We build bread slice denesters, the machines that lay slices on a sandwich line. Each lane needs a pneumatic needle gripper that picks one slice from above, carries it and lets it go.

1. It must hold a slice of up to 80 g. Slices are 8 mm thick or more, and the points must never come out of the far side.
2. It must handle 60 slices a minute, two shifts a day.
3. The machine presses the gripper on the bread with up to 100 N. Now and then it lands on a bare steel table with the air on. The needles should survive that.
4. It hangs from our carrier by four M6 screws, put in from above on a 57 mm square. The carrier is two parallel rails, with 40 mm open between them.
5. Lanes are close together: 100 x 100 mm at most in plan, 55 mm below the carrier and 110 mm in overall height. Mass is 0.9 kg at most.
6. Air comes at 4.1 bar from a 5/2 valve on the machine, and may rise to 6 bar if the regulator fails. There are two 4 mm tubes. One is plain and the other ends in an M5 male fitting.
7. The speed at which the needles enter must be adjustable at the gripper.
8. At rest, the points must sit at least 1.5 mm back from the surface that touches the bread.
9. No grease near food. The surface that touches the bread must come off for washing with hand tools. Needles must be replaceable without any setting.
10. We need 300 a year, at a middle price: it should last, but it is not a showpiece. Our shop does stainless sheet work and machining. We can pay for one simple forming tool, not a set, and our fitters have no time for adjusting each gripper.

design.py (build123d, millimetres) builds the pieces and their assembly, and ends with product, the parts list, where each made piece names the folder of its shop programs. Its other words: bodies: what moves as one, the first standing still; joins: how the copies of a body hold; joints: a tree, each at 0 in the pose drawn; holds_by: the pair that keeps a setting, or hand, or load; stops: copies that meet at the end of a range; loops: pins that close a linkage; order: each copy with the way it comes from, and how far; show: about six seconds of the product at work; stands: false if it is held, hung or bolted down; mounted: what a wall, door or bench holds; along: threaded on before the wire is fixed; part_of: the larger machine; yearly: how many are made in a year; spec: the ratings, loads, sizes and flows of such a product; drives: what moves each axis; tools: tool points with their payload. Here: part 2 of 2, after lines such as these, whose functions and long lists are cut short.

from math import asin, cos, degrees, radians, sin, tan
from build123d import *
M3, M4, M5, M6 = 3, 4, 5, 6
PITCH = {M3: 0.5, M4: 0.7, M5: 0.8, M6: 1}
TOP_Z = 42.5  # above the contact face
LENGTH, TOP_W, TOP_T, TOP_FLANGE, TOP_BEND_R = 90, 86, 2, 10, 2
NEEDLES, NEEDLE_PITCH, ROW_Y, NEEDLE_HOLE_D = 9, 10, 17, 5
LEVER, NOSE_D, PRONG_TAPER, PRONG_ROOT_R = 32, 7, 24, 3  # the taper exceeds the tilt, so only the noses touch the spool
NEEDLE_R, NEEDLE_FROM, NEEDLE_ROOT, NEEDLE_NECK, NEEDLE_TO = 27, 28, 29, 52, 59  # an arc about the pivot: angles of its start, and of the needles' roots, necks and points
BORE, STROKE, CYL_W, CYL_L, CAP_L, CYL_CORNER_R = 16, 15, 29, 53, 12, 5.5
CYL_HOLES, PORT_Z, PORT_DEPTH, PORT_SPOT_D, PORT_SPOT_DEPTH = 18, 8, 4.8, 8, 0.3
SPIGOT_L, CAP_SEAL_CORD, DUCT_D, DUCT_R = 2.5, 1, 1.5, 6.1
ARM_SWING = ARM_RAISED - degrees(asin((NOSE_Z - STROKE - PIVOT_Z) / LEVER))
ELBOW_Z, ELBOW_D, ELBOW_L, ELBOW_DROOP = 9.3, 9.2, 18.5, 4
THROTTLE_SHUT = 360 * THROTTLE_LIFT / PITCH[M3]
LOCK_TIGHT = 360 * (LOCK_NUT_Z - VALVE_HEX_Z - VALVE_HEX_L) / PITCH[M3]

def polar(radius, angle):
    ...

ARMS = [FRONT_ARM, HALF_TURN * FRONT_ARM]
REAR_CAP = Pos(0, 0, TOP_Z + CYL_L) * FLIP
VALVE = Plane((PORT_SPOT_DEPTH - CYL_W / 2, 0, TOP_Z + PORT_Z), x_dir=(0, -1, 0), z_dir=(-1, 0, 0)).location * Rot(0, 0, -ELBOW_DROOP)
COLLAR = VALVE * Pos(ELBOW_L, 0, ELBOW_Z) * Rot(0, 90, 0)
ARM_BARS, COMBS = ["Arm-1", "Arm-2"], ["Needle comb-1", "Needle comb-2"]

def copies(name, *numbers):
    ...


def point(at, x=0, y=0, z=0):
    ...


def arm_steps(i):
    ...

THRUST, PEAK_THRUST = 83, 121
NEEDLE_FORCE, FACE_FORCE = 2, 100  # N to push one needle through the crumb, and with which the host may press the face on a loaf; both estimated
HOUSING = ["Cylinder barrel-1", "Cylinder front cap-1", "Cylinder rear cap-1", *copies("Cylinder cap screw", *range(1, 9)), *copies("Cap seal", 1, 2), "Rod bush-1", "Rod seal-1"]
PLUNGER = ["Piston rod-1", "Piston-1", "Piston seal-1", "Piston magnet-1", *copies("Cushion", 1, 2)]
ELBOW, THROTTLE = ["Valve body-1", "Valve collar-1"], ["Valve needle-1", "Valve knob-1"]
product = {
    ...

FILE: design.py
    "joints": [
        {"name": "stroke", "type": "slide", "on": "frame", "moves": "piston", "at": [0, 0, TOP_Z], "axis": [0, 0, -1], "range": [0, STROKE]},  # rod and spool are also free to turn
        {"name": "front swing", "type": "hinge", "on": "frame", "moves": "front arm", "at": point(ARMS[0]), "axis": [-1, 0, 0], "range": [0, ARM_SWING]},
        {"name": "rear swing", "type": "hinge", "on": "frame", "moves": "rear arm", "at": point(ARMS[1]), "axis": [1, 0, 0], "range": [0, ARM_SWING]},
        {"name": "throttle", "type": "screw", "on": "frame", "moves": "throttle needle", "at": point(VALVE), "axis": [1, 0, 0], "pitch": PITCH[M3], "range": [0, THROTTLE_SHUT], "holds_by": ["Valve lock nut-1", "Valve stud-1"]},
        {"name": "throttle lock", "type": "screw", "on": "throttle needle", "moves": "lock nut", "at": point(VALVE), "axis": [1, 0, 0], "pitch": PITCH[M3], "range": [0, LOCK_TIGHT]},
        {"name": "elbow swivel", "type": "hinge", "on": "frame", "moves": "valve elbow", "at": point(VALVE), "axis": [-1, 0, 0], "range": [0, 180 + 2 * ELBOW_DROOP], "holds_by": ["Valve body-1", "Valve stud-1"]},  # it turns stiffly on O-rings until its elbow nears the plate
    ],
    # Each fork's noses run in the spool's groove.
    "loops": [{"between": ["piston", body], "type": "slot", "at": point(at, y=LEVER), "axis": [1, 0, 0], "along": [0, 1, 0]} for body, at in zip(("front arm", "rear arm"), ARMS)],
    "stops": [{"joint": "stroke", "at": 0, "between": ["Cushion-2", "Cylinder rear cap-1"]}, {"joint": "stroke", "at": STROKE, "between": ["Cushion-1", "Cylinder front cap-1"]},
              {"joint": "throttle", "at": THROTTLE_SHUT, "between": ["Valve needle-1", "Valve stud-1"]}, {"joint": "throttle lock", "at": LOCK_TIGHT, "between": ["Valve lock nut-1", "Valve stud-1"]}],
    # Supply: air at 4.1 bar from the host's 5/2 valve, which the host's stop button dumps
    # Air at the upper M5 port drives the needles out, while the flow control meters the exhaust; air at its 4 mm push-in draws them back.
    "drives": [{"joint": "stroke", "by": ["Cylinder barrel-1", "Piston rod-1"], "rated": THRUST, "peak": PEAK_THRUST, "speed": 150, "brake": False}],
    "tools": [{"on": comb_copy, "at": point(at, 0, *tuple(polar(NEEDLE_R, -NEEDLE_TO))[:2]), "payload_kg": 0.04} for comb_copy, at in zip(COMBS, ARMS)],  # one slice of 80 g between them
    "order": [
        {"put": ["Top plate-1"]},
        {"put": copies("Boss", 1, 2, 3, 4), "from": [0, 0, 1], "travel": 10},
        {"put": HOUSING + PLUNGER, "from": [0, 0, 1], "travel": 20},
        {"put": copies("Cylinder screw", 1, 2, 3, 4), "from": [0, 0, -1], "travel": 25},
        {"group": "front arm", "steps": arm_steps(0)},
        {"group": "rear arm", "steps": arm_steps(1)},
        {"group": "left end", "steps": [{"put": ["End plate-1"]}, {"put": copies("Pivot bush", 1, 2), "from": [1, 0, 0], "travel": 10}]},
        {"group": "right end", "steps": [{"put": ["End plate-2"]}, {"put": copies("Pivot bush", 3, 4), "from": [-1, 0, 0], "travel": 10}]},
        {"group": "cradle", "steps": [  # built in a nest, which carries it until the top screws are in
            {"put": ["Spool-1"]},
            {"put": ["@front arm"], "from": [0, -1, 0], "travel": 15},
            {"put": ["@rear arm"], "from": [0, 1, 0], "travel": 15},
            {"put": ["@left end"], "from": [-1, 0, 0], "travel": 20},
            {"put": ["@right end"], "from": [1, 0, 0], "travel": 20}]},
        {"put": ["@cradle"], "from": [0, 0, -1], "travel": 20},  # the four pegs enter the top plate
        {"put": copies("Top screw", 1, 2, 3, 4), "from": [0, 0, 1], "travel": 15},
        {"put": ["Spool screw-1"], "from": [0, 0, -1], "travel": 45},  # tightened with the rod pulled out and a spanner on its flats
        {"put": ["Stripper-1"], "from": [0, 0, -1], "travel": 35},
        {"put": ["Tab screw-1", "Tab bolt-1"], "from": [0, -1, 0], "travel": 15},
        {"put": ["Tab screw-2", "Tab bolt-2"], "from": [0, 1, 0], "travel": 15},
        {"put": ["Valve stud-1", "Valve gasket-1", *ELBOW, *THROTTLE, "Valve lock nut-1"], "from": [-1, 0, 0], "travel": 40},
    ],
    "show": [{"move": {"stroke": STROKE}, "seconds": 1.2}, {"move": {"stroke": STROKE}, "seconds": 0.8}, {"move": {"stroke": 0}, "seconds": 1},
             {"move": {"stroke": STROKE}, "seconds": 0.6}, {"move": {"stroke": STROKE}, "seconds": 0.6}, {"move": {"stroke": 0}, "seconds": 0.6},
             {"move": {"stroke": STROKE}, "seconds": 0.6}, {"move": {"stroke": 0}, "seconds": 0.6}],
    "spec": {"size": [LENGTH, None, TOP_Z + CYL_L], "grams": 760,
             "mates": [[boss_copy, "M6"] for boss_copy in copies("Boss", 1, 2, 3, 4)],
             "loads": [*[{"joint": swing, "newton_metres": PEAK_THRUST / 2 * LEVER / 1000} for swing in ("front swing", "rear swing")], {"on": "Stripper-1", "newtons": FACE_FORCE, "way": [0, 0, 1], "at": [0, 0, 0]}],
             "work": [{"drive": "stroke", "by": "fluid", "out": swing, "travel": ARM_SWING, "newtons": NEEDLES * NEEDLE_FORCE * NEEDLE_R, "rated": THRUST / 2} for swing in ("front swing", "rear swing")],
             "flows": [{"of": "air", "bar": 6, "in": point(COLLAR), "out": [-DUCT_R, 0, TOP_Z + CYL_L / 2], "open": {"throttle": 0}, "shut": {"throttle": THROTTLE_SHUT}, "bore": 1},
                       {"of": "air", "bar": 6, "in": point(REAR_CAP, PORT_DEPTH / 2 - CYL_W / 2, 0, PORT_Z), "out": point(REAR_CAP, -DUCT_R, 0, CAP_L + SPIGOT_L), "bore": 1}]},
}
